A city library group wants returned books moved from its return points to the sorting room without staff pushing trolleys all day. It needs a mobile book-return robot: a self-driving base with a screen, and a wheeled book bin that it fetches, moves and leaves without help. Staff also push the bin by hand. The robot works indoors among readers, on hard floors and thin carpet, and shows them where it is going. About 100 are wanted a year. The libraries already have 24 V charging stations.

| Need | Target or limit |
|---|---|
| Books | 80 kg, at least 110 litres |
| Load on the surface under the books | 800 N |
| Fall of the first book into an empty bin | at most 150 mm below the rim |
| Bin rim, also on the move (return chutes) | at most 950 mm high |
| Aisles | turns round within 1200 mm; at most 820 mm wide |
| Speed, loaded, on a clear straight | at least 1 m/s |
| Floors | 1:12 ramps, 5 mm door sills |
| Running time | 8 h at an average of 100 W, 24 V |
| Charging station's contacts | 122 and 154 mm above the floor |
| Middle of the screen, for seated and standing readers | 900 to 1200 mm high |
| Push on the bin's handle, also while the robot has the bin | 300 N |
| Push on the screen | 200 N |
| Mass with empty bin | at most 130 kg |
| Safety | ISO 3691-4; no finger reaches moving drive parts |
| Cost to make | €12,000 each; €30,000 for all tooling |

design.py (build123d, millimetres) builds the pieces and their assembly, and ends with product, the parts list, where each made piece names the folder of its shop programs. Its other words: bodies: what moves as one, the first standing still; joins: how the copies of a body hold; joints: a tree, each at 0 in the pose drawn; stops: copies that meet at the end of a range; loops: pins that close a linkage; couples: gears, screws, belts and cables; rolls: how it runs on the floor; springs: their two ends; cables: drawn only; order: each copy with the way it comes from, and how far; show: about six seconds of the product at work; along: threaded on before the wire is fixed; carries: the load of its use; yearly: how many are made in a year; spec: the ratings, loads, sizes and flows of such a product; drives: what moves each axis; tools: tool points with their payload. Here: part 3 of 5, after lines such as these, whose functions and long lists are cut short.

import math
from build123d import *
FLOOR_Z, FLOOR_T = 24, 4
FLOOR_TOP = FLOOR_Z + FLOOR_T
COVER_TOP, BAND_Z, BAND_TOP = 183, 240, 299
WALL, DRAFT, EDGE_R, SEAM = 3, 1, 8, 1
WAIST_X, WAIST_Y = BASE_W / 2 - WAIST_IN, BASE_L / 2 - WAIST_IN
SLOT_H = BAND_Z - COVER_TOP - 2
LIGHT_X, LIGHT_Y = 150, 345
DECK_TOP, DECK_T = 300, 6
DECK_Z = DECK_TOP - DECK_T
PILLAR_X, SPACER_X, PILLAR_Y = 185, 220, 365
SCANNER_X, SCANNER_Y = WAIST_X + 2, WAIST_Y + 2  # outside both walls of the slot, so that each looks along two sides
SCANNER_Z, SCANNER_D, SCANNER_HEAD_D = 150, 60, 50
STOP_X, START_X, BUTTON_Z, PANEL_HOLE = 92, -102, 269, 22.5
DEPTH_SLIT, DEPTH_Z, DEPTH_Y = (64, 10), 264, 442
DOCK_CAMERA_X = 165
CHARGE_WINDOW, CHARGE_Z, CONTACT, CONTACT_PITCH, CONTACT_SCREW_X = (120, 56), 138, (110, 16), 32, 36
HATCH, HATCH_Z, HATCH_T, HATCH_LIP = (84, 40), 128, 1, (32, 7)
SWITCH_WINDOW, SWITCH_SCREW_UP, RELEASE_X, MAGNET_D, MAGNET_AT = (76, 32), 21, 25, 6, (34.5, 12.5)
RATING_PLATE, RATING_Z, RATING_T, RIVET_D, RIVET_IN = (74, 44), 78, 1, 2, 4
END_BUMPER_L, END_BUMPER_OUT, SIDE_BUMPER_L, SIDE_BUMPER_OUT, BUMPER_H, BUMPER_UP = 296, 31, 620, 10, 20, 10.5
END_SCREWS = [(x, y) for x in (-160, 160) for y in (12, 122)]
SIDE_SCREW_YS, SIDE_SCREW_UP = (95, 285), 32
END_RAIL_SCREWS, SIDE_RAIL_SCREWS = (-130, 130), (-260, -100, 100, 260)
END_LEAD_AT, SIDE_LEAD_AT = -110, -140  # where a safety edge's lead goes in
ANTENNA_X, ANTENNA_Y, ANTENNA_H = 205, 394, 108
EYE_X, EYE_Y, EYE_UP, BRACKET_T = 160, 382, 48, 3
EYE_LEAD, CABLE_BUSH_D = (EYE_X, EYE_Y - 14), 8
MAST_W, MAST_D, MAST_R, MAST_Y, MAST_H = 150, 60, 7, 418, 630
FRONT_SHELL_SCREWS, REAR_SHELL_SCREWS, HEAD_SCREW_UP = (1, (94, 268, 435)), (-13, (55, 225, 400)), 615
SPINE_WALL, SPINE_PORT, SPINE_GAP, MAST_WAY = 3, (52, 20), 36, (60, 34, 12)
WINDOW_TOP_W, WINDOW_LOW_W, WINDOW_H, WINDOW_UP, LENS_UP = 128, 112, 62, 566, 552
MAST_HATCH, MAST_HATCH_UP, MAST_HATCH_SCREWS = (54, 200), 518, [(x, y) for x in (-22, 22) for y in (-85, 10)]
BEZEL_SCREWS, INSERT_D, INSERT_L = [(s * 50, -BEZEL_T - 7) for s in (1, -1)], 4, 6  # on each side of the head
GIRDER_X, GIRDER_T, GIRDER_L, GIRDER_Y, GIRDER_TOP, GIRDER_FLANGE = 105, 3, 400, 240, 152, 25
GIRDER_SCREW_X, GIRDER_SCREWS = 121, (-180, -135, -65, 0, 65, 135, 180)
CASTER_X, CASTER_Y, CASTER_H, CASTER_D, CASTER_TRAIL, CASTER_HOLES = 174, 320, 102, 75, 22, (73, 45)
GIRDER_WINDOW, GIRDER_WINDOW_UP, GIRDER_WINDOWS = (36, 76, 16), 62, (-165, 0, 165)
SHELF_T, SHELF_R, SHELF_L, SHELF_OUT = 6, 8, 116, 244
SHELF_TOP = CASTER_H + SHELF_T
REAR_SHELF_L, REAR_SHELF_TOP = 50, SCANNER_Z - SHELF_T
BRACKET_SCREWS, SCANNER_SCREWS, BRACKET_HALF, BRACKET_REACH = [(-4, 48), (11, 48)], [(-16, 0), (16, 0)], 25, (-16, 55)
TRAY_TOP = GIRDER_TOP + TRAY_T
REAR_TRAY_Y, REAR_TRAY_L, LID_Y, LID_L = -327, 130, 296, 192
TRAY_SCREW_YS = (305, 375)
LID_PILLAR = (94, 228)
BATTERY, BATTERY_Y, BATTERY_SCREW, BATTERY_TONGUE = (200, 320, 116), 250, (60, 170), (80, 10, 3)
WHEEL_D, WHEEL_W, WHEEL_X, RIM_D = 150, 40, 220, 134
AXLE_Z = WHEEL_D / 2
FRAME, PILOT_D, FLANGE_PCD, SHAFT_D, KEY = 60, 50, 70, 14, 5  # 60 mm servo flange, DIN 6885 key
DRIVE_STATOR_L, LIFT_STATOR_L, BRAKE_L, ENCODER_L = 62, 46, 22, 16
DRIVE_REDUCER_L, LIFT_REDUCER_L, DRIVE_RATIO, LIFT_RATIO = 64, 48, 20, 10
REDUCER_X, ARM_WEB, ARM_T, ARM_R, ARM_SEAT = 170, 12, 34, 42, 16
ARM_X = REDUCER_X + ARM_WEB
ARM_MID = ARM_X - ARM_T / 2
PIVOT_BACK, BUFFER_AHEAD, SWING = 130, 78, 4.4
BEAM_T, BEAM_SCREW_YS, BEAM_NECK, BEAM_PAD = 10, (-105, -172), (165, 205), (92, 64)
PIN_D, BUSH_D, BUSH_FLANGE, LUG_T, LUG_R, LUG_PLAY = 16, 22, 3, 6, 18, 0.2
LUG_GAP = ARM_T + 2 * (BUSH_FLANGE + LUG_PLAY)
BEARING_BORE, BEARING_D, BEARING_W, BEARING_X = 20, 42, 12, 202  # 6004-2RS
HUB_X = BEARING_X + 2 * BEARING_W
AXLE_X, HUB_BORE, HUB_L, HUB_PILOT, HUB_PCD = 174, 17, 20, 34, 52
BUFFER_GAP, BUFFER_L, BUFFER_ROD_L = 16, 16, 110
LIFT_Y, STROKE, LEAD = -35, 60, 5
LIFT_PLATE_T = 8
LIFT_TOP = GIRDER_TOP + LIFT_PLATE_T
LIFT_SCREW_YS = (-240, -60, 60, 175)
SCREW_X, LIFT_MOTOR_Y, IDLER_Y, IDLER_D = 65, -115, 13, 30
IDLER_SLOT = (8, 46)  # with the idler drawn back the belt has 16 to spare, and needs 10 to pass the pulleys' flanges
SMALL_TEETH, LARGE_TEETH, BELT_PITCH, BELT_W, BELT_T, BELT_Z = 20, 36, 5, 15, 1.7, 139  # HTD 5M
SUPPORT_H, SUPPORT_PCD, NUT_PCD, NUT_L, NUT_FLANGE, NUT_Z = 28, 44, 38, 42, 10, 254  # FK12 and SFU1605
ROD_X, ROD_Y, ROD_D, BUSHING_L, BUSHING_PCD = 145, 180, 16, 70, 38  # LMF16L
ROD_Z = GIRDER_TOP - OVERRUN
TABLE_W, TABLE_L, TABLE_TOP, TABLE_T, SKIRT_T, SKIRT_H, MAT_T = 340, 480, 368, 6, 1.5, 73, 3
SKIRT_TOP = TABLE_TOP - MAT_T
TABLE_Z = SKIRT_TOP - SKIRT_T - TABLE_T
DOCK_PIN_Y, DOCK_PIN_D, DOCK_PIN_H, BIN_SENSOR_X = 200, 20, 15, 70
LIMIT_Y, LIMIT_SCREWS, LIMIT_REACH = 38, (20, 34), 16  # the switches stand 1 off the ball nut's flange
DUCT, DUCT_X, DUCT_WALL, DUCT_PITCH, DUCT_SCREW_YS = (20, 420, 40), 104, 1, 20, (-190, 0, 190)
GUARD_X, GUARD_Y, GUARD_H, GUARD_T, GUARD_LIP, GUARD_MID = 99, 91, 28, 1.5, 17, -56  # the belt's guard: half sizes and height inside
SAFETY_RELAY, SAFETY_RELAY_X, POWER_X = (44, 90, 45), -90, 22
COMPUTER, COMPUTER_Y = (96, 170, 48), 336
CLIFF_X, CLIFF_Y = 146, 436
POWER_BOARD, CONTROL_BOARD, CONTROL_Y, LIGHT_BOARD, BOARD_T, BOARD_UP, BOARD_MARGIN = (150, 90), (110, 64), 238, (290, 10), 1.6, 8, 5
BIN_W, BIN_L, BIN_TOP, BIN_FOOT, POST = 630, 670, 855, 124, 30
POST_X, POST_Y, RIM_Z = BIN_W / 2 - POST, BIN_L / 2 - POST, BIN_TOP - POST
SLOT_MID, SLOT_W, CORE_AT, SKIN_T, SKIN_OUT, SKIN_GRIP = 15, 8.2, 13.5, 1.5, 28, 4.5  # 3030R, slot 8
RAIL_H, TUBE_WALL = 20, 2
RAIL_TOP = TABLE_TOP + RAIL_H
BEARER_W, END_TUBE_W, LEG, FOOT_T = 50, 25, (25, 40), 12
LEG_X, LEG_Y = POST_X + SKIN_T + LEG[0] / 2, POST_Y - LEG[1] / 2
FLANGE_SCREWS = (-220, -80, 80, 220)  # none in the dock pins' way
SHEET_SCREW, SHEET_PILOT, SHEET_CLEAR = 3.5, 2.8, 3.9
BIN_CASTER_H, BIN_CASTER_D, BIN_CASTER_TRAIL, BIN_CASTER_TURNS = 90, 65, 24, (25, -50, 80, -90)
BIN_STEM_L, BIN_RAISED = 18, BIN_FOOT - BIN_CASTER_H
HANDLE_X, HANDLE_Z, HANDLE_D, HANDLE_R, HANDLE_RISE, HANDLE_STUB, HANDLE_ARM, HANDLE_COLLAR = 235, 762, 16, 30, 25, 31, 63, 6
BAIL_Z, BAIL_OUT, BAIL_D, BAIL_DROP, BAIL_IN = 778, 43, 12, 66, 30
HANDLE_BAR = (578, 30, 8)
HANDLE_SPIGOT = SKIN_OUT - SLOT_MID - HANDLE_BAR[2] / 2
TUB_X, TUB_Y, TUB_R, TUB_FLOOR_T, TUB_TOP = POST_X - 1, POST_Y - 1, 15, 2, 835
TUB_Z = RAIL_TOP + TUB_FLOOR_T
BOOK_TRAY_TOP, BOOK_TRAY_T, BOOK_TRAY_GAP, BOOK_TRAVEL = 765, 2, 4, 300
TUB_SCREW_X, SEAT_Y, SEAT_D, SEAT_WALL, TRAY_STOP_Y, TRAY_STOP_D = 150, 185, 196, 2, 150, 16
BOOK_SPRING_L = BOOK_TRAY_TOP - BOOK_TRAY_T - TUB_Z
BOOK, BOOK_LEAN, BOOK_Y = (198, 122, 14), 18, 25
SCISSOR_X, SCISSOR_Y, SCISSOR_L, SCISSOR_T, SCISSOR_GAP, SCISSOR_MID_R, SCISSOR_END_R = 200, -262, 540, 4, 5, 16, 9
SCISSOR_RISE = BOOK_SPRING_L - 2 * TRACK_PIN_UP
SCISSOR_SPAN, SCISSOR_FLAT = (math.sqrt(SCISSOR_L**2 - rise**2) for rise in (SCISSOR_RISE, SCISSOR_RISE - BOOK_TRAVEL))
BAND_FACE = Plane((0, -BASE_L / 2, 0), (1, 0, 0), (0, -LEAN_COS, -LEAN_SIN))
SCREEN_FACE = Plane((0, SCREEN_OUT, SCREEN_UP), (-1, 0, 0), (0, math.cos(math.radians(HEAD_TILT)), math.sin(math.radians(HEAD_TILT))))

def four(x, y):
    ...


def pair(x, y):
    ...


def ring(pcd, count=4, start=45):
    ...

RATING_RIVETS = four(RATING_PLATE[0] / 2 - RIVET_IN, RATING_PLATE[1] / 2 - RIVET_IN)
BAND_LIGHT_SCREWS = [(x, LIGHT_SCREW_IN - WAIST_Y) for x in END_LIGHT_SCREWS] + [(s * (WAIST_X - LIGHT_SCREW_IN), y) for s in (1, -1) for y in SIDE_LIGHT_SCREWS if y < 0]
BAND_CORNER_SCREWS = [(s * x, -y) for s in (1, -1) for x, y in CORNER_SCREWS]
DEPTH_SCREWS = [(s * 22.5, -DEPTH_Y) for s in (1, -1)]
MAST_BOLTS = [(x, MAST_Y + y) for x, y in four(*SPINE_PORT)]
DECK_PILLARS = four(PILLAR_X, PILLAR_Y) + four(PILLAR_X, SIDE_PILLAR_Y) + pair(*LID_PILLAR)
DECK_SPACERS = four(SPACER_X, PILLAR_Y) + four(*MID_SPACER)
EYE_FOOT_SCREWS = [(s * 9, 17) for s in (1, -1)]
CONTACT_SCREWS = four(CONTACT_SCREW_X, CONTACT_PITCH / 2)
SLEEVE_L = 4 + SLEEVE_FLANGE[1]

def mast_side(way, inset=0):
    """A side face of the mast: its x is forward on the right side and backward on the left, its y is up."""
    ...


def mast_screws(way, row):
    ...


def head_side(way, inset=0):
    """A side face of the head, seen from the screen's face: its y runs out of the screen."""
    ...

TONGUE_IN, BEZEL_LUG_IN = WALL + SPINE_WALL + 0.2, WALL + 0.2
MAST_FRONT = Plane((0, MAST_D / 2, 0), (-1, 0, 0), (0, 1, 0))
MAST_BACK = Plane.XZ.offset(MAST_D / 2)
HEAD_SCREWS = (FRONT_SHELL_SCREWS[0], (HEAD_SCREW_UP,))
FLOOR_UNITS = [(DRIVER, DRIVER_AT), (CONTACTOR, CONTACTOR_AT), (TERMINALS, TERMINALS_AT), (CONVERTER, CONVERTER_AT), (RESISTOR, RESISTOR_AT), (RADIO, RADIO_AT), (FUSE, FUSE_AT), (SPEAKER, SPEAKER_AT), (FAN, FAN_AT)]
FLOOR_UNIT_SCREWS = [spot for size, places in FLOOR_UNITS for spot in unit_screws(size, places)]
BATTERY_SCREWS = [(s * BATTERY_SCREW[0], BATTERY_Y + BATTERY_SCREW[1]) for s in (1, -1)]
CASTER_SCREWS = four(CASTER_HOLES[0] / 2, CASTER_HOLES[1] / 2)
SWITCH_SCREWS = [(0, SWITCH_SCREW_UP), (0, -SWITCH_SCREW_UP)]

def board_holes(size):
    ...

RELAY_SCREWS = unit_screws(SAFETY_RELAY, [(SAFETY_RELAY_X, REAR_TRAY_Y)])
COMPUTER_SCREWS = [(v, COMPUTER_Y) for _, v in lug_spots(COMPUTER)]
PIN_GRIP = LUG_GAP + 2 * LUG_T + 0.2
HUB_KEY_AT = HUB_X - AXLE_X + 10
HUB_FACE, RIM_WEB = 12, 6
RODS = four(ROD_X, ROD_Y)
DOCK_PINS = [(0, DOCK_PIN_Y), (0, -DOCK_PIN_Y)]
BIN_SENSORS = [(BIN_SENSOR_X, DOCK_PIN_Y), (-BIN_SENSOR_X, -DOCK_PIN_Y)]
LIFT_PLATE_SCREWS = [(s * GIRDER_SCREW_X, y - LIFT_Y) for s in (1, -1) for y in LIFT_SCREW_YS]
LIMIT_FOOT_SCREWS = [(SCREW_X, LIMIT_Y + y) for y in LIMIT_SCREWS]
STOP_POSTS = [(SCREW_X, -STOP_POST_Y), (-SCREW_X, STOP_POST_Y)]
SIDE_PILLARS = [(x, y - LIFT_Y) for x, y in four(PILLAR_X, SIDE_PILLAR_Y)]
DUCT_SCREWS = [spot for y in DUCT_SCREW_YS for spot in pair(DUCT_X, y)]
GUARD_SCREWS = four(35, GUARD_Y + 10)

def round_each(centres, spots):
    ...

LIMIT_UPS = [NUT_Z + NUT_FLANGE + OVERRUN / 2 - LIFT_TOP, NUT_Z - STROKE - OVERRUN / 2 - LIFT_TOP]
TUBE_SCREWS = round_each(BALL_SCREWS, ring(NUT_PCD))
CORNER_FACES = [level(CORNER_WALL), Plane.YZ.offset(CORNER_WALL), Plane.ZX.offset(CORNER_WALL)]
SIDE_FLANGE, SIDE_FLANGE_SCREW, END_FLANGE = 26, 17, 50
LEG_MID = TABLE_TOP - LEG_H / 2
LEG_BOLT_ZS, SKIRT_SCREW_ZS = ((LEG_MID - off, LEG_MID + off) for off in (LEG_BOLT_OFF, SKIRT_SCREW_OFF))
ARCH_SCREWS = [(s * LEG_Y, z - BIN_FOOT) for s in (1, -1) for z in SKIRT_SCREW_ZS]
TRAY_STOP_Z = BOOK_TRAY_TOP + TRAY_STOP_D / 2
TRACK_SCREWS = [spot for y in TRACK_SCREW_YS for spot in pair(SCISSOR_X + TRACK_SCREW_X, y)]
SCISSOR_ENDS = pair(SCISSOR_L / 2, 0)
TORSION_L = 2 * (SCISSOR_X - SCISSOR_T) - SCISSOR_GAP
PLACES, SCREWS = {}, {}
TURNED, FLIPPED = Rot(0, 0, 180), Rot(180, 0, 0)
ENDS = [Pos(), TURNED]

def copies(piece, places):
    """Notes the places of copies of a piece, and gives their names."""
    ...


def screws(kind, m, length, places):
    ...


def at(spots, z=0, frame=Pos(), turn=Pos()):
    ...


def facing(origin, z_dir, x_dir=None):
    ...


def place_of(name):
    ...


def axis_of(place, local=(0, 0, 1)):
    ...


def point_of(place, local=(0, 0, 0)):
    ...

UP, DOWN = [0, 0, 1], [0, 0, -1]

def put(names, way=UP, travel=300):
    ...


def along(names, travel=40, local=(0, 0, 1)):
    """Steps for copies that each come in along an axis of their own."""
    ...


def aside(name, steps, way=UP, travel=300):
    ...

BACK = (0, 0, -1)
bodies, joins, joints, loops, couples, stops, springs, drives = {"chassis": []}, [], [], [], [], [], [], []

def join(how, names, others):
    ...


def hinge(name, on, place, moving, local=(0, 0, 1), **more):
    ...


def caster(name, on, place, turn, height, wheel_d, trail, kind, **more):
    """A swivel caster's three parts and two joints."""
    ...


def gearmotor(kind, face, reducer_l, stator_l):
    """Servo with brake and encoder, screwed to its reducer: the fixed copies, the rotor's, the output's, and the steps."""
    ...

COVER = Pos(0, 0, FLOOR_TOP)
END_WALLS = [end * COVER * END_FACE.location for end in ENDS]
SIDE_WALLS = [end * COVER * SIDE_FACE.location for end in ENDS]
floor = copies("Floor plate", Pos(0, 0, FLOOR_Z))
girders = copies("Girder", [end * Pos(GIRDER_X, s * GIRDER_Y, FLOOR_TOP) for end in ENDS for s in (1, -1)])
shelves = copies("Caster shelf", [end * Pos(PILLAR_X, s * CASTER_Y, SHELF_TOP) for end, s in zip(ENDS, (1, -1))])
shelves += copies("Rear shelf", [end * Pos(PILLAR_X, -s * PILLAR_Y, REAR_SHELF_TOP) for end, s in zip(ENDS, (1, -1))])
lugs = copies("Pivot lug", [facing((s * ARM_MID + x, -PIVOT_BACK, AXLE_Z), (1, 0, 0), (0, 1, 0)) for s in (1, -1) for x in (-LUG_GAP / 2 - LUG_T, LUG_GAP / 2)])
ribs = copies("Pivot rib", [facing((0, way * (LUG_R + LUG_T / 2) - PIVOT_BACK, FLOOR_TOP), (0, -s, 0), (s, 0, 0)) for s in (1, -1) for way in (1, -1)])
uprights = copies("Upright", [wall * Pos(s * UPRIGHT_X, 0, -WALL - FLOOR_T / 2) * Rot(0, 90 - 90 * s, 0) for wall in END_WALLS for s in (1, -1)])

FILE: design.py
uprights += (switch_plate := copies("Switch plate", END_WALLS[0] * Pos(0, 0, -WALL)))
uprights += (sills := copies("Sill", [wall * Pos(0, 0, -WALL - FLOOR_T / 2) * Rot(0, turn, 0) for turn in (180, 0) for wall in SIDE_WALLS]))
uprights += copies("Battery stop", facing((0, BATTERY_Y - BATTERY[1] / 2, FLOOR_TOP), (0, -1, 0), (1, 0, 0)))
join("weld", lugs + ribs + girders + shelves + uprights, floor)
join("weld", shelves + ribs, [girders[k] for k in (0, 3, 1, 2, 1, 1, 2, 2)])
join("weld", ribs + ribs, [lugs[k] for k in (0, 1, 2, 3, 1, 0, 3, 2)])
order = put(floor) + put(lugs) + put(ribs) + put(uprights) + put(shelves)
GIRDER_NUT_YS = (*LIFT_SCREW_YS, GIRDER_Y, *TRAY_SCREW_YS, *(-y for y in TRAY_SCREW_YS))
for girder in girders:
    x, y, _ = point_of(place_of(girder))
    nuts = copies("Clinch nut M6", at([(math.copysign(GIRDER_SCREW_X, x), row) for row in GIRDER_NUT_YS if row * y > 0], GIRDER_TOP - GIRDER_T, turn=FLIPPED))
    join("press", nuts, [girder])
    order += aside(f"{girder} with nuts", put([girder]) + along(nuts, 20))
grommets = copies("Girder grommet", [facing((s * (GIRDER_X + GIRDER_T / 2), -GIRDER_Y, FLOOR_TOP + GIRDER_WINDOW_UP), (-s, 0, 0), (0, 1, 0)) for s in (1, -1)])  # the windows that cables pass
join("snap", grommets, girders[1:3])
order += along(grommets, 20)
for kind, y, top in (("Deck", PILLAR_Y, SHELF_TOP), ("Rear", -PILLAR_Y, REAR_SHELF_TOP)):
    order += put(copies(f"{kind} pillar", at(pair(PILLAR_X, y), top))) + along(screws("Button", 5, 16, at(pair(PILLAR_X, y), top - SHELF_T, turn=FLIPPED)), 100)

rollers = []


def base_caster(name, on, x, y):
    """Screwed on from below, through the floor: its fixed copies, and the steps."""
    place = Pos(x, y, CASTER_H)
    parts, bolts = caster(name, on, place, -90, CASTER_H, CASTER_D, CASTER_TRAIL, "Base"), screws("Button", 6, 10, at(CASTER_SCREWS, -3, place, FLIPPED))
    rollers.append([f"{name} wheel", parts[2]])
    return parts[:1] + bolts, put(parts, DOWN, 110) + along(bolts, 100)


for side, s in (("right", 1), ("left", -1)):
    order += base_caster(f"front {side} caster", "chassis", s * CASTER_X, CASTER_Y)[1]

# Wheel drives: each shares a rocker with a rear caster, so that its grip grows with the load. The frame's z runs outward along the axle, its x forward.
tyres = []
for side, s in (("right", 1), ("left", -1)):
    axle = facing((0, 0, AXLE_Z), (s, 0, 0), (0, 1, 0))
    out, pivot, upright = axis_of(axle), axle * Pos(-PIVOT_BACK, 0), Pos(s * ARM_MID, BUFFER_AHEAD)
    fixed, rotor, output, motor_steps = gearmotor("Drive", axle * Pos(0, 0, REDUCER_X), DRIVE_REDUCER_L, DRIVE_STATOR_L)
    arm = copies("Swing arm", axle * Pos(0, 0, ARM_X))
    bushes = copies("Pivot bush", [pivot * Pos(0, 0, ARM_X), pivot * Pos(0, 0, ARM_X - ARM_T) * FLIPPED])
    housing = copies("Bearing housing", axle * Pos(0, 0, ARM_X))
    seats = [axle * Pos(0, 0, BEARING_X + k * BEARING_W) for k in (0, 1)]
    outers, inners = copies("Bearing outer ring", seats), copies("Bearing inner ring", seats)
    circlip = copies("Circlip", axle * Pos(0, 0, HUB_X + 0.05))
    housing_screws = screws("Cap", 5, 30, at(ring(FLANGE_PCD), ARM_X + 8, axle))
    shaft = copies("Axle", axle * Pos(0, 0, AXLE_X))
    key = copies("Key", axle * Pos(HUB_BORE / 2 - 3, 0, AXLE_X + HUB_KEY_AT))
    hub = copies("Wheel hub", axle * Pos(0, 0, HUB_X))
    washer = copies("End washer", axle * Pos(0, 0, HUB_X + HUB_L))
    locking = copies("Wedge-lock washer", axle * Pos(0, 0, HUB_X + HUB_L + 3))
    end_screw = screws("Button", 6, 16, axle * Pos(0, 0, HUB_X + HUB_L + 4.8))
    rim, tyre = (copies(piece, axle * Pos(0, 0, WHEEL_X)) for piece in ("Wheel rim", "Tyre"))
    wheel_screws = screws("Button", 5, 12, at(ring(HUB_PCD, 6, 30), HUB_X + HUB_FACE + RIM_WEB, axle))
    pin_head = ARM_MID + LUG_GAP / 2 + LUG_T
    pin, e_clip = copies("Pivot pin", pivot * Pos(0, 0, pin_head)), copies("E-clip", pivot * Pos(0, 0, pin_head - PIN_GRIP - 1.4) * Rot(0, 0, -90 * s))
    rod = copies("Buffer rod", upright * Pos(0, 0, FLOOR_Z - 5 + BUFFER_ROD_L))
    rod_nut, under_nut = copies("Nut M8", upright * Pos(0, 0, FLOOR_TOP)), copies("Thin nut M8", upright * Pos(0, 0, FLOOR_Z) * FLIPPED)
    high = upright * Pos(0, 0, AXLE_Z + ARM_SEAT / 2 + BUFFER_GAP)
    buffers = copies("Buffer", [upright * Pos(0, 0, FLOOR_TOP + 6.8), high])
    rod_washer, top_nut = copies("Washer M8", high * Pos(0, 0, BUFFER_L)), copies("Lock nut M8", high * Pos(0, 0, BUFFER_L + 1.6))
    beam = copies("Caster beam", facing((0, 0, CASTER_H + BEAM_T / 2), (0, 0, s), (s, 0, 0)))
    beam_screws = screws("Cap", 8, 25, at([(s * ARM_MID, y) for y in BEAM_SCREW_YS], CASTER_H + BEAM_T))
    caster_top, caster_steps = base_caster(f"rear {side} caster", f"{side} arm", s * CASTER_X, -CASTER_Y)
    tyres.append([f"{side} wheel", tyre[0]])

    join("press", bushes, arm)
    join("press", inners, shaft)  # the outer rings slide in, between shoulder and circlip
    join("snap", circlip, housing)  # closed with pliers, it springs into its groove
    join("snap", e_clip, pin)
    join("press", buffers, rod)
    join("overmould", tyre, rim)
    rocker = arm + bushes + fixed + housing + outers + circlip + housing_screws + beam + beam_screws + caster_top
    hinge(f"{side} arm", "chassis", Pos(s * ARM_MID, -PIVOT_BACK, AXLE_Z), rocker, (1, 0, 0), range=[-SWING, SWING], holds_by="load")
    hinge(f"{side} wheel", f"{side} arm", Pos(s * WHEEL_X, 0, AXLE_Z), output + shaft + inners + key + hub + washer + locking + end_screw + rim + tyre + wheel_screws, (1, 0, 0))
    hinge(f"{side} rotor", f"{side} arm", Pos(s * (REDUCER_X - DRIVE_REDUCER_L), 0, AXLE_Z), rotor, (1, 0, 0))
    couples.append({"follows": f"{side} rotor", "drive": f"{side} wheel", "ratio": DRIVE_RATIO, "between": [rotor[1], output[0]], "unit": True})
    stops += [{"joint": f"{side} arm", "at": angle, "between": [arm[0], buffer]} for angle, buffer in zip((-SWING, SWING), buffers)]
    # 0.64 N m x 20 x 0.9 rated, twice that at the driver's peak; 3000 rpm / 20
    drives.append({"joint": f"{side} wheel", "by": [fixed[0], rotor[0]], "rated": 11.5, "peak": 23, "speed": 900, "brake": True})

    hub_steps = along(housing) + along([outers[0], inners[0]]) + along([outers[1], inners[1]]) + along(circlip) + along(shaft, 80, BACK)
    module = along(arm) + along(bushes) + aside(f"{side} gearmotor", motor_steps, axis_of(axle, BACK), 60) + aside(f"{side} bearings", hub_steps, out, 60) + along(housing_screws, 70)
    module += [{"put": key, "path": [[0, 4, 0], [s * 30, 0, 0]]}] + along(hub) + along(washer) + along(locking) + along(end_screw)
    module += aside(f"{side} wheel", along(rim) + [{"put": tyre, "in_place": "poured"}], out, 60) + along(wheel_screws)
    order += put(rod) + put(under_nut, DOWN, 20) + put(rod_nut) + put(buffers[:1]) + aside(f"{side} drive", module)
    order += along(pin, 120) + put(e_clip, UP, 30) + put(buffers[1:]) + put(rod_washer) + put(top_nut)
    order += [{"put": beam, "path": [[s * 6, 20, 0], [0, 0, 300]]}] + put(beam_screws) + caster_steps

# Bumpers, on the open chassis: each edge's lead goes in first, with its plug, and the bushes are slit.
for kind, walls, spots in (("End", END_WALLS, END_RAIL_SCREWS), ("Side", SIDE_WALLS, SIDE_RAIL_SCREWS)):
    seats = [wall * Pos(0, BUMPER_UP, -WALL) for wall in walls]
    rails, edges = copies(f"{kind} bumper rail", seats), copies(f"{kind} safety edge", seats)
    join("snap", edges, rails)  # the rubber foot is pushed in from the front
    order += along(rails) + along(screws("Button", 4, 8, [p for seat in seats for p in at([(x, 0) for x in spots], 1.5, seat)])) + along(edges)
bushes = copies("Cable bush", [wall * Pos(SIDE_LEAD_AT, BUMPER_UP, -WALL - FLOOR_T) * FLIPPED for wall in SIDE_WALLS])
join("press", bushes, sills[:2])
order += along(bushes, 10)

# Electrics on the floor.
units = [name for piece, (_, places) in zip(["Servo driver", "Contactor", "Terminal block", "Converter", "Precharge resistor", "Radio", "Fuse holder", "Speaker", "Fan"], FLOOR_UNITS) for name in copies(piece, at(places, FLOOR_TOP))]
order += put(units) + put(screws("Button", 4, 8, at(FLOOR_UNIT_SCREWS, FLOOR_TOP + 3))) + put(copies("Cliff sensor", at(four(CLIFF_X, CLIFF_Y), FLOOR_TOP)))
SWITCH_FACE = END_WALLS[0] * Pos(0, HATCH_Z - FLOOR_TOP, -WALL)
for piece, spot in zip(("Charge socket", "Brake release"), at(pair(RELEASE_X, 0), 0, SWITCH_FACE)):
    order += along(copies(piece, spot)) + along(copies("Thin nut M12x1", spot * Pos(0, 0, -FLOOR_T) * FLIPPED))
order += along(copies("Main switch", SWITCH_FACE * Pos(0, 0, -FLOOR_T)), 30, BACK) + along(screws("Countersunk", 3, 10, at(SWITCH_SCREWS, 0, SWITCH_FACE)))
order += [{"put": copies("Battery", Pos(0, BATTERY_Y, FLOOR_TOP)), "path": [[0, 12, 0], [0, 0, 300]]}] + put(screws("Button", 4, 8, at(BATTERY_SCREWS, FLOOR_TOP + 3)))

# Lift: gearmotor, belt, two ball screws, four rods, and the table.
LIFT = Pos(0, LIFT_Y)
lift_face = LIFT * facing((0, LIFT_MOTOR_Y, LIFT_TOP), (0, 0, -1), (0, 1, 0))
fixed, rotor, output, motor_steps = gearmotor("Lift", lift_face, LIFT_REDUCER_L, LIFT_STATOR_L)
small_at = lift_face * Pos(0, 0, LIFT_TOP - BELT_Z)
small, small_screw = copies("Motor pulley", small_at), screws("Set", 4, 4, small_at * facing((SHAFT_D / 2 + 6, 0, 0), (1, 0, 0)))
steps = put(copies("Lift plate", LIFT * Pos(0, 0, GIRDER_TOP))) + put(copies("Stop post", at(STOP_POSTS, LIFT_TOP, LIFT)) + copies("Side pillar", at(SIDE_PILLARS, LIFT_TOP, LIFT)))
steps += along(screws("Button", 5, 16, at(STOP_POSTS + SIDE_PILLARS, GIRDER_TOP, LIFT, FLIPPED))) + aside("lift gearmotor", motor_steps)
steps += along(screws("Button", 5, 16, at(ring(FLANGE_PCD), LIFT_PLATE_T, lift_face))) + along(small) + along(small_screw, 20)
table, pulleys = [], []
for side, end in zip(("right", "left"), ENDS):
    spot = LIFT * end * Pos(SCREW_X, 0)
    support, races, screw = (copies(piece, spot * Pos(0, 0, LIFT_TOP)) for piece in ("Screw support", "Support races", "Ball screw"))
    nut, tube = copies("Ball nut", spot * Pos(0, 0, NUT_Z)), copies("Push tube", spot * Pos(0, 0, NUT_Z + NUT_FLANGE))
    nut_screws = screws("Button", 5, 20, at(ring(NUT_PCD), NUT_Z, spot, FLIPPED))
    lock = copies("Thin nut M12x1", spot * Pos(0, 0, LIFT_TOP - 1) * FLIPPED)
    pulley, grub = copies("Screw pulley", spot * Pos(0, 0, BELT_Z)), screws("Set", 4, 10, spot * facing((14.5, 0, BELT_Z), (1, 0, 0)))
    steps += put(support + races) + put(screws("Cap", 4, 16, at(ring(SUPPORT_PCD), LIFT_TOP + 10, spot)))
    steps += aside(f"{side} ball screw", put(screw + nut) + put(tube) + along(nut_screws, 140)) + along(lock) + put(pulley, DOWN, 40) + along(grub, 30)
    hinge(f"{side} screw", "chassis", spot * Pos(0, 0, LIFT_TOP), screw + races + lock + pulley + grub)
    couples.append({"follows": f"{side} screw", "drive": "lift", "ratio": -360 / LEAD, "between": [screw[0], nut[0]], "unit": True})
    table += nut + tube + nut_screws
    pulleys += pulley
belt, idler_at = copies("Belt", LIFT * Pos(0, 0, BELT_Z)), LIFT * Pos(0, IDLER_Y, BELT_Z)
idler, roller = copies("Idler stud", idler_at), copies("Idler roller", idler_at)
steps += [{"put": belt, "in_place": "wound"}, {"put": idler + roller, "path": [[0, IDLER_SLOT[1] - IDLER_Y, 0], [0, 0, -60]]}]  # the endless belt is laid slack over the pulleys, and the idler tightens it
steps += put(copies("Washer M8", LIFT * Pos(0, IDLER_Y, LIFT_TOP))) + put(copies("Lock nut M8", LIFT * Pos(0, IDLER_Y, LIFT_TOP + 1.6)))
steps += put(copies("Belt guard", LIFT * Pos(0, GUARD_MID, GIRDER_TOP)), DOWN, 60) + along(screws("Button", 4, 8, at(GUARD_SCREWS, GIRDER_TOP - GUARD_T, LIFT * Pos(0, GUARD_MID), FLIPPED)))
steps += put(copies("Limit bracket", LIFT * Pos(SCREW_X, LIMIT_Y, LIFT_TOP))) + put(screws("Cap", 4, 12, at(LIMIT_FOOT_SCREWS, LIFT_TOP + 3, LIFT)))
steps += along(copies("Limit switch", [LIFT * facing((SCREW_X, LIMIT_Y + 3, LIFT_TOP + z), (0, 1, 0)) for z in LIMIT_UPS]))
steps += put(copies("Ball bushing", at(RODS, LIFT_TOP, LIFT))) + put(screws("Cap", 4, 12, at(round_each(RODS, ring(BUSHING_PCD)), LIFT_TOP + 6, LIFT)))
rods = copies("Guide rod", at(RODS, TABLE_Z, LIFT))
rod_ends = copies("End washer", at(RODS, ROD_Z, LIFT, FLIPPED)), screws("Button", 6, 16, at(RODS, ROD_Z - 3, LIFT, FLIPPED))
steps += put(rods) + along(rod_ends[0]) + along(rod_ends[1])
steps += put(copies("Cable duct", at(pair(DUCT_X, 0), LIFT_TOP, LIFT))) + put(screws("Button", 4, 8, at(DUCT_SCREWS, LIFT_TOP + DUCT_WALL, LIFT)))
order += aside("lift", steps) + put(screws("Cap", 6, 16, at(LIFT_PLATE_SCREWS, LIFT_TOP, LIFT)))
plate, sensors = copies("Table plate", LIFT * Pos(0, 0, TABLE_Z)), copies("Bin switch", at(BIN_SENSORS, TABLE_Z, LIFT, FLIPPED))
plate_screws = screws("Button", 6, 16, at(RODS, TABLE_Z + TABLE_T, LIFT)) + screws("Button", 5, 16, at(TUBE_SCREWS, TABLE_Z + TABLE_T, LIFT))
skirt, mat = (copies(piece, LIFT * Pos(0, 0, SKIRT_TOP)) for piece in ("Table skirt", "Table mat"))

dock_pins, pin_screws = copies("Dock pin", at(DOCK_PINS, SKIRT_TOP, LIFT)), screws("Cap", 5, 20, at(DOCK_PINS, TABLE_TOP + DOCK_PIN_H - 5, LIFT))
join("glue", mat, skirt)
table_steps = aside("table", put(plate) + along(sensors)) + put(plate_screws) + put(skirt) + put(dock_pins) + put(pin_screws) + put(mat)
bodies["table"] = table + rods + rod_ends[0] + rod_ends[1] + plate + sensors + plate_screws + skirt + mat + dock_pins + pin_screws
BIN_CLEAR = STROKE - BIN_RAISED
joints.append({"name": "lift", "type": "slide", "on": "chassis", "moves": "table", "at": [0, LIFT_Y, TABLE_Z], "axis": UP, "range": [-STROKE, 0], "after": {"bin": BIN_CLEAR}})
hinge("motor pulley", "chassis", LIFT * Pos(0, LIFT_MOTOR_Y, BELT_Z), output + small + small_screw)
hinge("lift rotor", "chassis", LIFT * Pos(0, LIFT_MOTOR_Y, LIFT_TOP + LIFT_REDUCER_L), rotor)
hinge("idler", "chassis", idler_at, roller)
couples += [
    {"follows": "motor pulley", "drive": "right screw", "between": [small[0], pulleys[0]], "belt": belt[0]},
    {"follows": "idler", "drive": "left screw", "between": [roller[0], pulleys[1]], "belt": belt[0], "crossed": True},
    {"follows": "lift rotor", "drive": "motor pulley", "ratio": LIFT_RATIO, "between": [rotor[1], output[0]], "unit": True},
]
# 3000 rpm / 10 x 20 / 36 x 5 mm = 14 mm/s; the driver's current limit holds the force to a quarter of what the motor could give
drives.append({"joint": "lift", "by": [fixed[0], rotor[0]], "rated": 1500, "peak": 3000, "speed": 14, "brake": True})

# Trays with the boards, the safety controller and the computer; scanners.
for tray_name, y, board_name, size, board_at in (("Power tray", REAR_TRAY_Y, "Power board", POWER_BOARD, Pos(POWER_X, REAR_TRAY_Y)), ("Battery lid", LID_Y, "Control board", CONTROL_BOARD, Pos(0, CONTROL_Y))):
    unit, unit_at, spots = ("Computer", Pos(0, COMPUTER_Y, TRAY_TOP) * Rot(0, 0, 90), COMPUTER_SCREWS) if y > 0 else ("Safety relay", Pos(SAFETY_RELAY_X, y, TRAY_TOP), RELAY_SCREWS)
    sheet, posts = copies(tray_name, Pos(0, y, GIRDER_TOP)), copies("Standoff", at(board_holes(size), GIRDER_TOP, board_at))
    nuts = copies("Clinch nut M4", at(spots, GIRDER_TOP, turn=FLIPPED))
    join("press", posts + nuts, sheet)
    steps = put(sheet) + along(nuts, 20) + put(posts, DOWN, 20) + put(copies(board_name, board_at * Pos(0, 0, GIRDER_TOP + BOARD_UP)))
    steps += put(screws("Button", 3, 8, at(board_holes(size), GIRDER_TOP + BOARD_UP + BOARD_T, board_at)))
    steps += put(copies(unit, unit_at)) + put(screws("Button", 4, 8, at(spots, TRAY_TOP + 3)))
    rows = [math.copysign(row, y) for row in TRAY_SCREW_YS]
    if y > 0:
        steps += put(copies("Lid pillar", at(pair(*LID_PILLAR), TRAY_TOP))) + along(screws("Button", 5, 12, at(pair(*LID_PILLAR), GIRDER_TOP, turn=FLIPPED)))
        rows.append(GIRDER_Y)
    order += aside(tray_name, steps) + put(screws("Button", 6, 10, at([spot for row in rows for spot in pair(GIRDER_SCREW_X, row)], TRAY_TOP)))
for holder, end, t, foot, length in (("Scanner plate", ENDS[0], SHELF_T, REAR_SHELF_TOP, 12), ("Scanner bracket", ENDS[1], BRACKET_T, SHELF_TOP, 8)):
    spot = end * Pos(SCANNER_X, -SCANNER_Y, SCANNER_Z)
    order += aside(f"{holder} with scanner", put(copies(holder, spot)) + put(copies("Laser scanner", spot)) + along(screws("Button", 4, length, at(SCANNER_SCREWS, -t, spot, FLIPPED))))
    order += put(screws("Button", 4, length, at(BRACKET_SCREWS, foot + t - SCANNER_Z, spot)))

# Deck and mast.
MAST = Pos(0, MAST_Y, DECK_TOP)
HEAD = MAST * Pos(0, 0, MAST_H)
SCREEN = HEAD * SCREEN_FACE.location
MAST_FACE, HATCH_FACE = MAST * MAST_FRONT.location, MAST * MAST_BACK.location * Pos(0, MAST_HATCH_UP)
EYE = Pos(EYE_X, EYE_Y, DECK_TOP)


def round_the_mast(row, inset=0):
    return [place for way in (1, -1) for place in at(mast_screws(way, row), -inset, MAST * mast_side(way).location)]


def round_the_head(inset=0):
    return [place for way in (1, -1) for place in at(BEZEL_SCREWS, -inset, SCREEN * head_side(way).location)]


spine, pane = copies("Mast spine", MAST), copies("Camera window", MAST_FACE * Pos(0, WINDOW_UP, -WALL))
bezel, screen = copies("Screen bezel", SCREEN), copies("Touch screen", SCREEN)
join("glue", pane, spine)
join("glue", screen, bezel)  # bonding tape round the cover glass
deck_plate, bush = copies("Deck", Pos(0, 0, DECK_Z)), copies("Long cable bush", at([EYE_LEAD], DECK_TOP))
join("press", bush, deck_plate)
grommet = copies("Mast grommet", Pos(0, MAST_Y, DECK_TOP - DECK_T / 2))
join("snap", grommet, deck_plate)
deck = put(deck_plate) + put(bush) + put(grommet, UP, 20) + put(spine) + along(screws("Cap", 8, 25, at(MAST_BOLTS, DECK_Z, turn=FLIPPED)))
deck += along(copies("Camera", MAST_FACE * Pos(0, LENS_UP, -WALL))) + along(copies("Thin nut M12x1", MAST_FACE * Pos(0, LENS_UP, -WALL - SPINE_WALL) * FLIPPED), 70)
deck += put(copies("Mast front shell", MAST), [0, 1, 0], 70) + put(copies("Mast rear shell", MAST), [0, -1, 0], 70)
deck += along(screws("Countersunk", 3, 6, round_the_mast(FRONT_SHELL_SCREWS) + round_the_mast(REAR_SHELL_SCREWS))) + along(pane)
deck += along(copies("Mast hatch", HATCH_FACE * Pos(0, 0, -WALL))) + along(screws("Countersunk", 3, 6, at(MAST_HATCH_SCREWS, 0, HATCH_FACE)))
housing, tongue_inserts, lug_inserts = copies("Screen housing", HEAD), copies("Insert", round_the_mast(HEAD_SCREWS, TONGUE_IN)), copies("Insert", round_the_head(BEZEL_LUG_IN))
join("glue", tongue_inserts, housing)  # epoxy in the knurl, since the resin doesn't melt
join("press", lug_inserts, bezel)  # knurled, and set in hot
deck += aside("head", put(housing) + along(tongue_inserts, 20)) + along(screws("Countersunk", 3, 12, round_the_mast(HEAD_SCREWS)))
deck += aside("screen", along(bezel) + along(lug_inserts, 20) + along(screen), axis_of(SCREEN), 40) + along(screws("Countersunk", 3, 10, round_the_head()))
ANTENNAS = [(s * ANTENNA_X, ANTENNA_Y) for s in (1, -1)]
deck += put(copies("Antenna", at(ANTENNAS, DECK_TOP))) + along(copies("Thin nut M12x1", at(ANTENNAS, DECK_Z, turn=FLIPPED)))
deck += put(copies("Eye bracket", EYE)) + put(screws("Button", 3, 8, at(EYE_FOOT_SCREWS, BRACKET_T, EYE))) + along(copies("Bin eye", EYE * facing((0, 0, EYE_UP), (0, -1, 0), (1, 0, 0))))
deck += along(screws("Button", 3, 8, [EYE * facing((0, BRACKET_T, EYE_UP + s * 12.7), (0, 1, 0)) for s in (1, -1)]))

# Upper bands with buttons, lights and slot corners; they hang from the deck.
BAND_IN = BAND_Z + WALL
upper = put(copies("Rear band", Pos(0, 0, BAND_TOP))) + put(copies("Front band", TURNED * Pos(0, 0, BAND_TOP)))
upper += put(copies("Band spacer", at(DECK_SPACERS, BAND_IN))) + along(screws("Button", 5, 12, at(DECK_SPACERS, BAND_Z, turn=FLIPPED)))
upper += put(copies("Depth camera", Pos(0, DEPTH_Y, BAND_IN))) + along(screws("Button", 3, 8, at(DEPTH_SCREWS, BAND_Z, TURNED, FLIPPED)))
for end in ENDS:
    stop_at, start_at = at([(STOP_X, BUTTON_Z - BAND_TOP), (START_X, BUTTON_Z - BAND_TOP)], 0, end * Pos(0, 0, BAND_TOP) * BAND_FACE.location)
    upper += along(copies("Stop collar", stop_at) + copies("Stop knob", stop_at) + copies("Start button", start_at))
    upper += along(copies("Contact block", [spot * Pos(0, 0, -WALL) for spot in (stop_at, start_at)]), 20, BACK)
for k in range(4):
    spot = Rot(0, 0, 90 * k) * Pos(WAIST_Y if k % 2 else WAIST_X, 0, BAND_Z)
    strip = copies("End diffuser" if k % 2 else "Side diffuser", spot)
    boards = copies("Light board", at([(-8, y) for y in ((0,) if k % 2 else (-LIGHT_Y / 2, LIGHT_Y / 2))], -3, spot, Rot(0, 0, 90) * FLIPPED))
    join("glue", boards, strip)  # heat-conducting tape
    upper += aside(f"light {k + 1}", put(strip) + put(boards, axis_of(spot, (-1, 0, 0)), 40), DOWN, 70)
for k, end in enumerate(ENDS):
    lens = end * facing((DOCK_CAMERA_X, WAIST_Y, BAND_Z - SLOT_H / 2), (0, 1, 0), (1, 0, 0))
    steps = put(copies("Camera corner", end * Pos(0, 0, BAND_Z))) + along(copies("Camera", lens)) + along(copies("Thin nut M12x1", lens * Pos(0, 0, -2.5) * FLIPPED), 70)
    upper += aside(f"camera corner {k + 1}", steps, DOWN, 70) + put(copies("Scanner corner", end * Pos(0, 0, BAND_Z)), DOWN, 70)
upper += put(screws("Tapping", 2.9, 9.5, [place for end in ENDS for place in at(BAND_CORNER_SCREWS, BAND_IN, end)]))
upper += put(screws("Button", 3, 10, [place for end in ENDS for place in at(BAND_LIGHT_SCREWS, BAND_IN, end)]))
upper += put(copies("Lock nut M3", [place for end in ENDS for place in at(BAND_LIGHT_SCREWS, BAND_Z - 3, end, FLIPPED)]), DOWN, 20)
order += aside("top", upper + aside("deck", deck) + put(screws("Countersunk", 5, 16, at(DECK_SPACERS, DECK_TOP)))) + put(screws("Countersunk", 5, 16, at(DECK_PILLARS, DECK_TOP)))
order += table_steps  # last, since the deck's leads are plugged in through the table's opening and the open sides

# Lower covers.
CHARGE_FACE, RATING_FACE = END_WALLS[1] * Pos(0, CHARGE_Z - FLOOR_TOP), END_WALLS[0] * Pos(0, RATING_Z - FLOOR_TOP)
front_cover, carrier = copies("Front cover", TURNED * COVER), copies("Charging block", CHARGE_FACE)
join("glue", carrier, front_cover)
steps = put(front_cover) + along(carrier, 40, BACK) + along(copies("Charging contact", at([(0, s * CONTACT_PITCH / 2) for s in (1, -1)], -2, CHARGE_FACE)))
steps += along(copies("Contact sleeve", at(CONTACT_SCREWS, -2 - SLEEVE_L, CHARGE_FACE)), 40, BACK) + along(screws("Countersunk", 4, 20, at(CONTACT_SCREWS, 2, CHARGE_FACE)))
steps += along(copies("Washer M4", at(CONTACT_SCREWS, -2 - SLEEVE_L, CHARGE_FACE, FLIPPED))) + along(copies("Lock nut M4", at(CONTACT_SCREWS, -2.8 - SLEEVE_L, CHARGE_FACE, FLIPPED)))
order += aside("front cover", steps, [0, 1, 0], 480)
steps = put(copies("Rear cover", COVER)) + along(copies("Rating plate", RATING_FACE)) + along(copies("Rivet", at(RATING_RIVETS, RATING_T, RATING_FACE)))
order += aside("rear cover", steps, [0, -1, 0], 480)
SIDE_SCREWS = [spot for y in SIDE_SCREW_YS for spot in pair(y, SIDE_SCREW_UP)]
order += along(screws("Button", 4, 8, [p for wall in END_WALLS for p in at(END_SCREWS, 0, wall)] + [p for wall in SIDE_WALLS for p in at(SIDE_SCREWS, 0, wall)]))
hatch, magnets = copies("Hatch", SWITCH_FACE * Pos(0, 0, WALL)), copies("Magnet", at(four(*MAGNET_AT), 0, SWITCH_FACE))
join("glue", magnets, hatch)
order += aside("hatch", along(hatch) + along(magnets, 20, BACK), axis_of(SWITCH_FACE), 40)
bodies["hatch"] = hatch + magnets
joints.append({"name": "hatch", "type": "slide", "on": "chassis", "moves": "hatch", "at": point_of(SWITCH_FACE), "axis": axis_of(SWITCH_FACE), "range": [0, 40], "loose": True, "holds_by": magnets[:1] + switch_plate})

# Bin: a welded underframe, four posts, panels, a liner with its floating floor, and the rim.
base_copies = {piece: len(places) for piece, places in PLACES.items()}
BIN = Pos(0, LIFT_Y)
RAIL_MID = TABLE_TOP + RAIL_H / 2
SIDES, ACROSS = [BIN * end for end in ENDS], [BIN * Rot(0, 0, turn) for turn in (90, 270)]
QUARTERS = (0, 270, 180, 90)


def lying(frames, out, z):
    return [frame * facing((out, 0, z), (0, -1, 0), (1, 0, 0)) for frame in frames]


side_tubes = copies("Side tube", lying(SIDES, POST_X + POST / 2, RAIL_MID))
bearers, end_tubes = copies("Bearer", lying(ACROSS, DOCK_PIN_Y, RAIL_MID)), copies("End tube", lying(ACROSS, POST_Y - END_TUBE_W / 2, RAIL_MID))
sockets = copies("Socket", at(DOCK_PINS, TABLE_TOP, BIN))
legs = copies("Leg", [spot * turn for spot, turn in zip(at(four(LEG_X, LEG_Y), LEG_MID, BIN), (Pos(), FLIPPED, TURNED, TURNED * FLIPPED))])
feet = copies("Caster foot", at(four(LEG_X, LEG_Y), BIN_FOOT, BIN))
for tube in side_tubes:
    join("weld", bearers + end_tubes, [tube])
join("weld", sockets, bearers)
join("weld", legs, [side_tubes[k // 2] for k in range(4)])
join("weld", feet, legs)  # bevelled, and dressed flush under the arch panels
steps = put(side_tubes) + put(bearers) + put(sockets, DOWN, 30) + put(legs, DOWN, 30) + put(end_tubes) + put(feet, DOWN, 30)

POST_CORNERS = [BIN * Pos(x, y) * Rot(0, 0, turn) for (x, y), turn in zip(four(POST_X, POST_Y), QUARTERS)]
SLOT_SPOTS = [BIN * facing((x, y, z), (0, -math.copysign(1, y), 0), (1, 0, 0)) for z in LEG_BOLT_ZS for x, y in four(POST_X + SLOT_MID, POST_Y)]
steps += put(copies("Corner post", [spot * Pos(0, 0, (BIN_FOOT + RIM_Z) / 2) for spot in POST_CORNERS]), UP, 720)
slot_nuts = copies("Slot nut", SLOT_SPOTS)
steps += put(slot_nuts[:4], DOWN, 70) + put(slot_nuts[4:], UP, 520) + along(screws("Button", 6, 8, [spot * Pos(0, 0, TUBE_WALL) for spot in SLOT_SPOTS]), 60)

SIDE_SKINS = [frame * Pos(0, -POST_X - SKIN_OUT, RIM_Z) for frame in ACROSS]
steps += put(copies("Side panel", SIDE_SKINS), UP, 460)
steps += put(screws("Tapping", SHEET_SCREW, 9.5, [p for spot in SIDE_SKINS for p in at([(x, SIDE_FLANGE_SCREW) for x in FLANGE_SCREWS], RAIL_TOP + SKIN_T - RIM_Z, spot)]), UP, 460)
for name, frame, z in (("Rear panel", SIDES[0], HANDLE_Z), ("Front panel", SIDES[1], BAIL_Z)):
    spot, face = frame * Pos(0, -POST_Y - SKIN_OUT, RIM_Z), frame * facing((0, -POST_Y - SKIN_OUT, z), (0, -1, 0), (1, 0, 0))
    mounts = [(s * HANDLE_X, 0) for s in (1, -1)]
    if name == "Rear panel":
        handle, plugs = copies("Push handle", frame * Pos(0, -POST_Y - SKIN_OUT, z)), copies("Handle plug", at(mounts, 0, face))
        join("weld", plugs, handle)  # TIG, polished
        grip = put(handle) + along(plugs, 30, BACK)
    else:
        bail_at = face * Pos(0, 0, BAIL_OUT) * Rot(-90, 0, 0)
        bail, bail_posts = copies("Drop handle", bail_at), copies("Handle post", at(mounts, 0, face))
        grip = put(bail) + along(bail_posts[:1], 30, (1, 0, 0)) + along(bail_posts[1:], 30, (-1, 0, 0))
    panel = put(copies(name, spot)) + aside(f"{name} handle", grip, axis_of(face), 30) + along(copies("Handle bar", face * Pos(0, 0, -HANDLE_SPIGOT)), 30, BACK)
    panel += along(screws("Button", 6, 20, at(mounts, -HANDLE_SPIGOT - HANDLE_BAR[2], face, FLIPPED)))
    steps += aside(name, panel, DOWN, 730)
    steps += along(screws("Tapping", SHEET_SCREW, 9.5, at([(x, SKIN_OUT + END_TUBE_W / 2) for x in FLANGE_SCREWS], TABLE_TOP - SKIN_T - RIM_Z, spot, FLIPPED)))
reflector = copies("Reflector", BIN * facing((EYE_X, POST_Y + SKIN_OUT, DECK_TOP + EYE_UP + BIN_RAISED), (0, 1, 0), (1, 0, 0)))
join("glue", reflector, ["Front panel-1"])  # level with the bin eye when the bin stands on the floor
steps += along(reflector)
for k, frame in enumerate(SIDES):
    face = frame * facing((POST_X, 0, BIN_FOOT), (1, 0, 0), (0, 1, 0))
    inner, strip, outer = copies("Inner arch", face), copies("Arch strip", face * Pos(0, 0, SKIN_T)), copies("Outer arch", face * Pos(0, 0, SKIN_T + LEG[0]))
    join("weld", inner + outer, strip)  # TIG stitches, dressed
    steps += aside(f"arch {k + 1}", along(inner) + along(strip) + along(outer), DOWN, 260) + along(screws("Tapping", SHEET_SCREW, 9.5, at(ARCH_SCREWS, 0, face, FLIPPED)))

tub_floor, liners = copies("Tub floor", BIN * Pos(0, 0, RAIL_TOP)), copies("Liner", [frame * Pos(0, 0, TUB_Z) for frame in SIDES])
STOP_SPOTS = [frame * facing((TUB_X, s * TRAY_STOP_Y, TRAY_STOP_Z), (1, 0, 0)) for frame in SIDES for s in (1, -1)]
clinch = copies("Clinch nut M4", STOP_SPOTS)
join("weld", liners, tub_floor)
join("weld", liners[:1], liners[1:])
join("press", clinch, [liners[k] for k in (0, 1, 1, 0)])
SEATS = [(0, SEAT_Y), (0, -SEAT_Y)]
low_seats, book_springs = copies("Spring seat", at(SEATS, TUB_Z, BIN)), copies("Book spring", at(SEATS, TUB_Z, BIN))
join("weld", low_seats, tub_floor)

# The scissor: its inner arms are one frame with the torsion tube; each arm has a fixed pivot behind and a slider ahead.
TRAY_UNDER = BOOK_TRAY_TOP - BOOK_TRAY_T
CROSSING = Vector(0, LIFT_Y + SCISSOR_Y + SCISSOR_SPAN / 2, (TUB_Z + TRAY_UNDER) / 2)
torsion = copies("Torsion tube", facing(CROSSING - Vector(TORSION_L / 2, 0), (1, 0, 0)))
scissor, inner_frame, high_tracks = put(torsion), [*torsion], []


def bobbins(places):
    return copies("Bobbin", places), screws("Button", 6, 16, [place * Pos(0, 0, 2 * SCISSOR_GAP) for place in places])


for side, other, s in (("Right", "Left", 1), ("Left", "Right", -1)):
    out = [s, 0, 0]
    rising = facing(CROSSING + Vector(s * TORSION_L / 2, 0), out, (0, SCISSOR_SPAN, SCISSOR_RISE))
    falling = facing(CROSSING + Vector(s * (SCISSOR_X + SCISSOR_GAP / 2), 0), out, (0, SCISSOR_SPAN, -SCISSOR_RISE))
    inner, outer = copies("Inner scissor arm", rising), copies("Outer scissor arm", falling)
    low, high = copies(f"{side} track", BIN * Pos(s * SCISSOR_X, 0, TUB_Z)), copies(f"{other} track", BIN * Pos(s * SCISSOR_X, 0, TRAY_UNDER) * Rot(0, 180, 0))
    inner_ends, outer_ends = bobbins(at(SCISSOR_ENDS, SCISSOR_T, rising)), bobbins(at(SCISSOR_ENDS, 0, falling, FLIPPED))
    middle = rising * Pos(0, 0, SCISSOR_T + 2 * SCISSOR_GAP)
    spacer, middle_screw = copies("Bobbin", middle * FLIPPED), screws("Button", 6, 16, middle)
    join("weld", inner, torsion)
    scissor += along(inner) + put(low + high + spacer, out, 40) + along(inner_ends[0]) + along(inner_ends[1])
    scissor += along(outer) + along(middle_screw) + along(outer_ends[0]) + along(outer_ends[1])
    inner_frame += inner + inner_ends[0] + inner_ends[1] + spacer + middle_screw
    high_tracks += high
    name = f"{side.lower()} scissor arm"
    hinge(name, "floating floor", falling * Pos(-SCISSOR_L / 2, 0), outer + outer_ends[0] + outer_ends[1])
    loops.append({"between": ["scissor frame", name], "at": point_of(falling), "axis": out})
    loops.append({"type": "slot", "between": ["bin", name], "at": point_of(falling, (SCISSOR_L / 2, 0, 0)), "axis": out, "along": [0, 1, 0]})
hinge("scissor frame", "bin", rising * Pos(-SCISSOR_L / 2, 0), inner_frame)
loops.append({"type": "slot", "between": ["floating floor", "scissor frame"], "at": point_of(rising, (SCISSOR_L / 2, 0, 0)), "axis": out, "along": [0, 1, 0]})

tub = put(tub_floor) + put(low_seats) + put(liners[:1]) + put(liners[1:]) + along(clinch) + aside("scissor", scissor, UP, 460)
steps += aside("tub", tub + along(screws("Tapping", SHEET_SCREW, 9.5, at(TRACK_SCREWS, RAIL_TOP, BIN, FLIPPED))), UP, 460)
steps += put(screws("Tapping", SHEET_SCREW, 9.5, at(four(TUB_SCREW_X, DOCK_PIN_Y), TUB_Z, BIN)), UP, 460) + put(book_springs, UP, 460)
book_tray = copies("Book tray", BIN * Pos(0, 0, BOOK_TRAY_TOP))
high_seats, tray_screws = copies("Spring seat", at(SEATS, TRAY_UNDER, BIN, FLIPPED)), screws("Tapping", SHEET_SCREW, 9.5, at(TRACK_SCREWS, BOOK_TRAY_TOP, BIN))
join("weld", high_seats, book_tray)
steps += aside("floating floor", put(book_tray) + put(high_seats, DOWN, 80)) + put(tray_screws)
tray_stops = copies("Tray stop", [spot * Pos(0, 0, -SKIN_T) * FLIPPED for spot in STOP_SPOTS])
steps += along(tray_stops) + along(screws("Cap", 4, 16, [spot * Pos(0, 0, -SKIN_T - 11) * FLIPPED for spot in STOP_SPOTS]))

RIM_CORNERS = [spot * Pos(0, 0, RIM_Z) for spot in POST_CORNERS]
rim = []
for kind, spots, length in (("Side", lying(SIDES, POST_X, RIM_Z), 2 * POST_Y), ("End", lying(ACROSS, POST_Y, RIM_Z), 2 * POST_X)):
    for k, spot in enumerate(spots, 1):
        rim += aside(f"{kind} rim {k}", put(copies(f"{kind} rim", spot)) + along(copies(f"{kind} slot cover", spot), length + 10), UP, 40)
blocks, caps = copies("Corner block", RIM_CORNERS), copies("Corner cap", RIM_CORNERS)
post_screws, *rail_screws = [screws("Countersunk", 6, 16, [spot * face.location * Pos(CORE_AT, CORE_AT) for spot in RIM_CORNERS]) for face in CORNER_FACES]
join("glue", caps, blocks)
steps += aside("rim", rim + put(blocks) + along(rail_screws[0]) + along(rail_screws[1]), UP, 40) + put(post_screws) + along(caps, 30, (1, 1, 1))

bodies["bin"] = []
# The bin is parked lengthwise, so that its casters trail clear of the base's way; the rear pedals then lock wheel and swivel, the front ones the swivel alone.
for corner, place, turn in zip(("front right", "rear right", "rear left", "front left"), at(four(LEG_X, LEG_Y), BIN_FOOT, BIN), BIN_CASTER_TURNS):
    steps += put(caster(f"{corner} bin caster", "bin", place, turn, BIN_CASTER_H, BIN_CASTER_D, BIN_CASTER_TRAIL, "Front bin" if corner.startswith("front") else "Bin", slack=True), DOWN, 30)
order += aside("bin", steps, UP, 420)
bodies["floating floor"] = book_tray + high_tracks + high_seats + tray_screws
hinge("drop handle", "bin", bail_at, bail, (1, 0, 0), slack=True)
moving = {name for names in bodies.values() for name in names}
bodies["bin"] = [name for piece, places in PLACES.items() for k in range(base_copies.get(piece, 0), len(places)) if (name := f"{piece}-{k + 1}") not in moving]
joints += [
    # the bin only stands on the table and its pins; in use the lowered base drives out from under it
    {"name": "bin", "type": "slide", "on": "table", "moves": "bin", "at": [0, LIFT_Y, TABLE_TOP], "axis": UP, "range": [0, TABLE_TOP - FLOOR_TOP], "comes_out": True},
    {"name": "floating floor", "type": "slide", "on": "bin", "moves": "floating floor", "at": [0, LIFT_Y, BOOK_TRAY_TOP], "axis": UP, "range": [-BOOK_TRAVEL, 0]},
]
BOOK_AT = Pos((BIN_TOP - BOOK_TRAY_TOP) * math.tan(math.radians(BOOK_LEAN)) - POST_X, BOOK_Y, BOOK_TRAY_TOP)
bodies["book"] = copies("Book", BOOK_AT * Rot(0, -BOOK_LEAN, 0))
order += put(bodies["book"])
joints.append({"name": "book", "type": "slide", "on": "floating floor", "moves": "book", "at": point_of(BOOK_AT), "axis": UP, "range": [0, BOOK_TRAVEL + BOOK[1]], "loose": True})
stops += [{"joint": "floating floor", "at": 0, "between": [book_tray[0], tray_stops[0]]}, {"joint": "floating floor", "at": -BOOK_TRAVEL, "between": [high_seats[0], low_seats[0]]}]
springs += [{"copy": name, "from": ["bin", point_of(place_of(name))], "to": ["floating floor", point_of(place_of(name), (0, 0, BOOK_SPRING_L))]} for name in book_springs]
PARENTS = {joint["moves"]: joint["on"] for joint in joints}


def depth(body):
    return 1 + depth(PARENTS[body]) if body in PARENTS else 0


joints.sort(key=lambda joint: depth(joint["on"]))

# ---------------------------------------------------------------- cables
# Rails
#   Battery, 25.6 V, 40 A: battery > 40 A fuse > main switch > plus block; the minus block is its return. 10 mm2.
#   Drives, 25.6 V, 25 A rated and 45 A peak: plus block > two contactors in series > the three servo drivers. 4 mm2 to each.
#     The first contactor closes a second early, and the drivers' capacitors charge at 1.2 A through the resistor across the second.
#   Converter, 18 to 36 V in, 1.5 mm2 from one of the block's 10 A fuses:
#     24 V, 4 A, regulated, to the power board, which fuses 2 A to the safety relay with scanners, cliff sensors and contactor coils, 1 A to the radio,
#       and 2 A to the control board, its sensors, the lights, the fan and the charging contactor's coil;
#     12 V, 5 A to the computer (35 W) and through it the screen (5 W). The computer's USB gives 5 V, 2 A to the four cameras.
#   Control board, 3.3 V, 0.2 A, from its own converter.
#   Charging, 29.2 V, 20 A: contacts > charging contactor, open until the robot is docked > fuse > battery. 6 mm2, each lug under a washer and lock nut.
#     A flat battery takes 5 A by the socket behind the hatch and the block's other 10 A fuse, with the main switch on; that needs no electronics.
# Motors: each has its own driver (15 A, 30 A peak), which also feeds its power-off brake and reads its encoder, by three cables.
#   A wheel motor takes 10 A rated and 20 A peak; the lift's driver is set to 2.5 A, the listed peak force. CAN joins drivers, safety relay, battery, control board and computer.
# Stop circuit: both stop buttons, the four safety edges, the four cliff sensors and both scanners go to the safety relay, a programmable controller.
#   Buttons and edges: it takes the drivers' torque off, the brakes fall in, and both contactors open. It resets by a start button, and only if both mirror contacts have closed.
#   Scanners and cliff sensors: it stops the wheels through the drivers, with the contactors closed. The robot starts again by itself 2 s after the field is clear.
#   It selects the scanners' fields by the wheels' speed and direction: with or without a bin, and a narrow one for docking at up to 0.1 m/s, which leaves out the bin's legs and the charger.
#   The robot runs at 0.3 m/s at most in reverse, in turns and where the map has steps; that is what the cliff sensors can stop. At full speed the depth camera looks for a drop 1.5 m ahead.
#   The brake release behind the hatch opens the stop circuit, and feeds the two wheel brakes alone through their drivers, so that the robot can be pushed.
# Inputs of the control board: two limit switches, two bin switches, the bin eye, the safety relay's state.
#   The table rises only while the eye sees the reflector on the bin's front, so never under a bin that stands the wrong way round.
#   Its outputs switch lights, fan and charging contactor on the power board. Scanners reach the computer by the radio's Ethernet
#   switch; the computer drives the speaker.
#   Its plugs differ by kind: JST XH with three pins for the supply, PH with three for the inputs, PH with four for CAN and its screen.
# Past the lift the cables lie in the two ducts, and the battery's under the girders' flanges; elsewhere push-in ties hold the looms to girders and trays.
# They keep out of the ways by which battery and wheels come out. Plugs, ties and the spare length by which deck and front cover come off aren't drawn
RED_WIRE, BLACK_WIRE, MOTOR_CABLE, SIGNAL_CABLE = "#c0281e plastic", "black rubber", "#e07818 plastic", "grey plastic"
SAFETY_CABLE, DATA_CABLE, CAN_CABLE = "#e6c020 plastic", "#2a62c8 plastic", "#7a3fa0 plastic"
CABLE_BEND, AHEAD = 3.2, [0, 1, 0]


def cable(d, finish, *corners, hung_from=None):
    """Straight runs with round bends on the chassis; from a switch under the table it first hangs in a free loop."""
    points = [Vector(corner) for corner in corners]
    ways = [(b - a).normalized() for a, b in zip(points, points[1:])]
    stations = [(points[0], ways[0])]
    for corner, before, after in zip(points[1:], ways, ways[1:]):
        back = CABLE_BEND * d * math.tan(math.radians(before.get_angle(after) / 2))
        stations += [(corner - before * back, before)] * ((corner - before * back - stations[-1][0]).length > 1) + [(corner + after * back, after)]
    through = [["chassis", [round(v, 2) for v in point], [round(v, 4) for v in way]] for point, way in [*stations, (points[-1], ways[-1])]]
    loop = [["table", [hung_from[0], hung_from[1] + LIFT_Y, TABLE_Z - 20], DOWN]] if hung_from else []
    return {"d": d, "finish": finish, "through": loop + through}


def to_the_arms(d, finish, driver, motor):
    """From each wheel's driver, which faces the arm's pivot, in an easy S to its motor."""
    return [{"d": d, "finish": finish, "through": [["chassis", [s * driver[0], *driver[1:]], AHEAD], [arm, [s * motor[0], *motor[1:]], AHEAD]]} for s, arm in ((1, "right arm"), (-1, "left arm"))]


cables = [
    *to_the_arms(6, MOTOR_CABLE, (74, -125, 46), (59, -40, 75)),  # wheel motors
    *to_the_arms(3, SIGNAL_CABLE, (62, -125, 64), (33, -28, 75)),  # wheel brakes
    *to_the_arms(4, SIGNAL_CABLE, (50, -125, 90), (15, -36, 75)),  # wheel encoders
    cable(6, MOTOR_CABLE, (0, -208, 105), (0, -208, 196), (0, -218, 210), (0, -218, 239), (0, -190, 239)),  # lift driver to motor
    cable(4, SIGNAL_CABLE, (10, -218, 105), (10, -218, 250), (0, -218, 264), (0, -218, 283), (0, -186, 283)),  # lift encoder
    cable(3, SIGNAL_CABLE, (-10, -218, 105), (-10, -218, 265), (-10, -202, 265), (0, -188, 265), (0, -178, 265)),  # lift brake
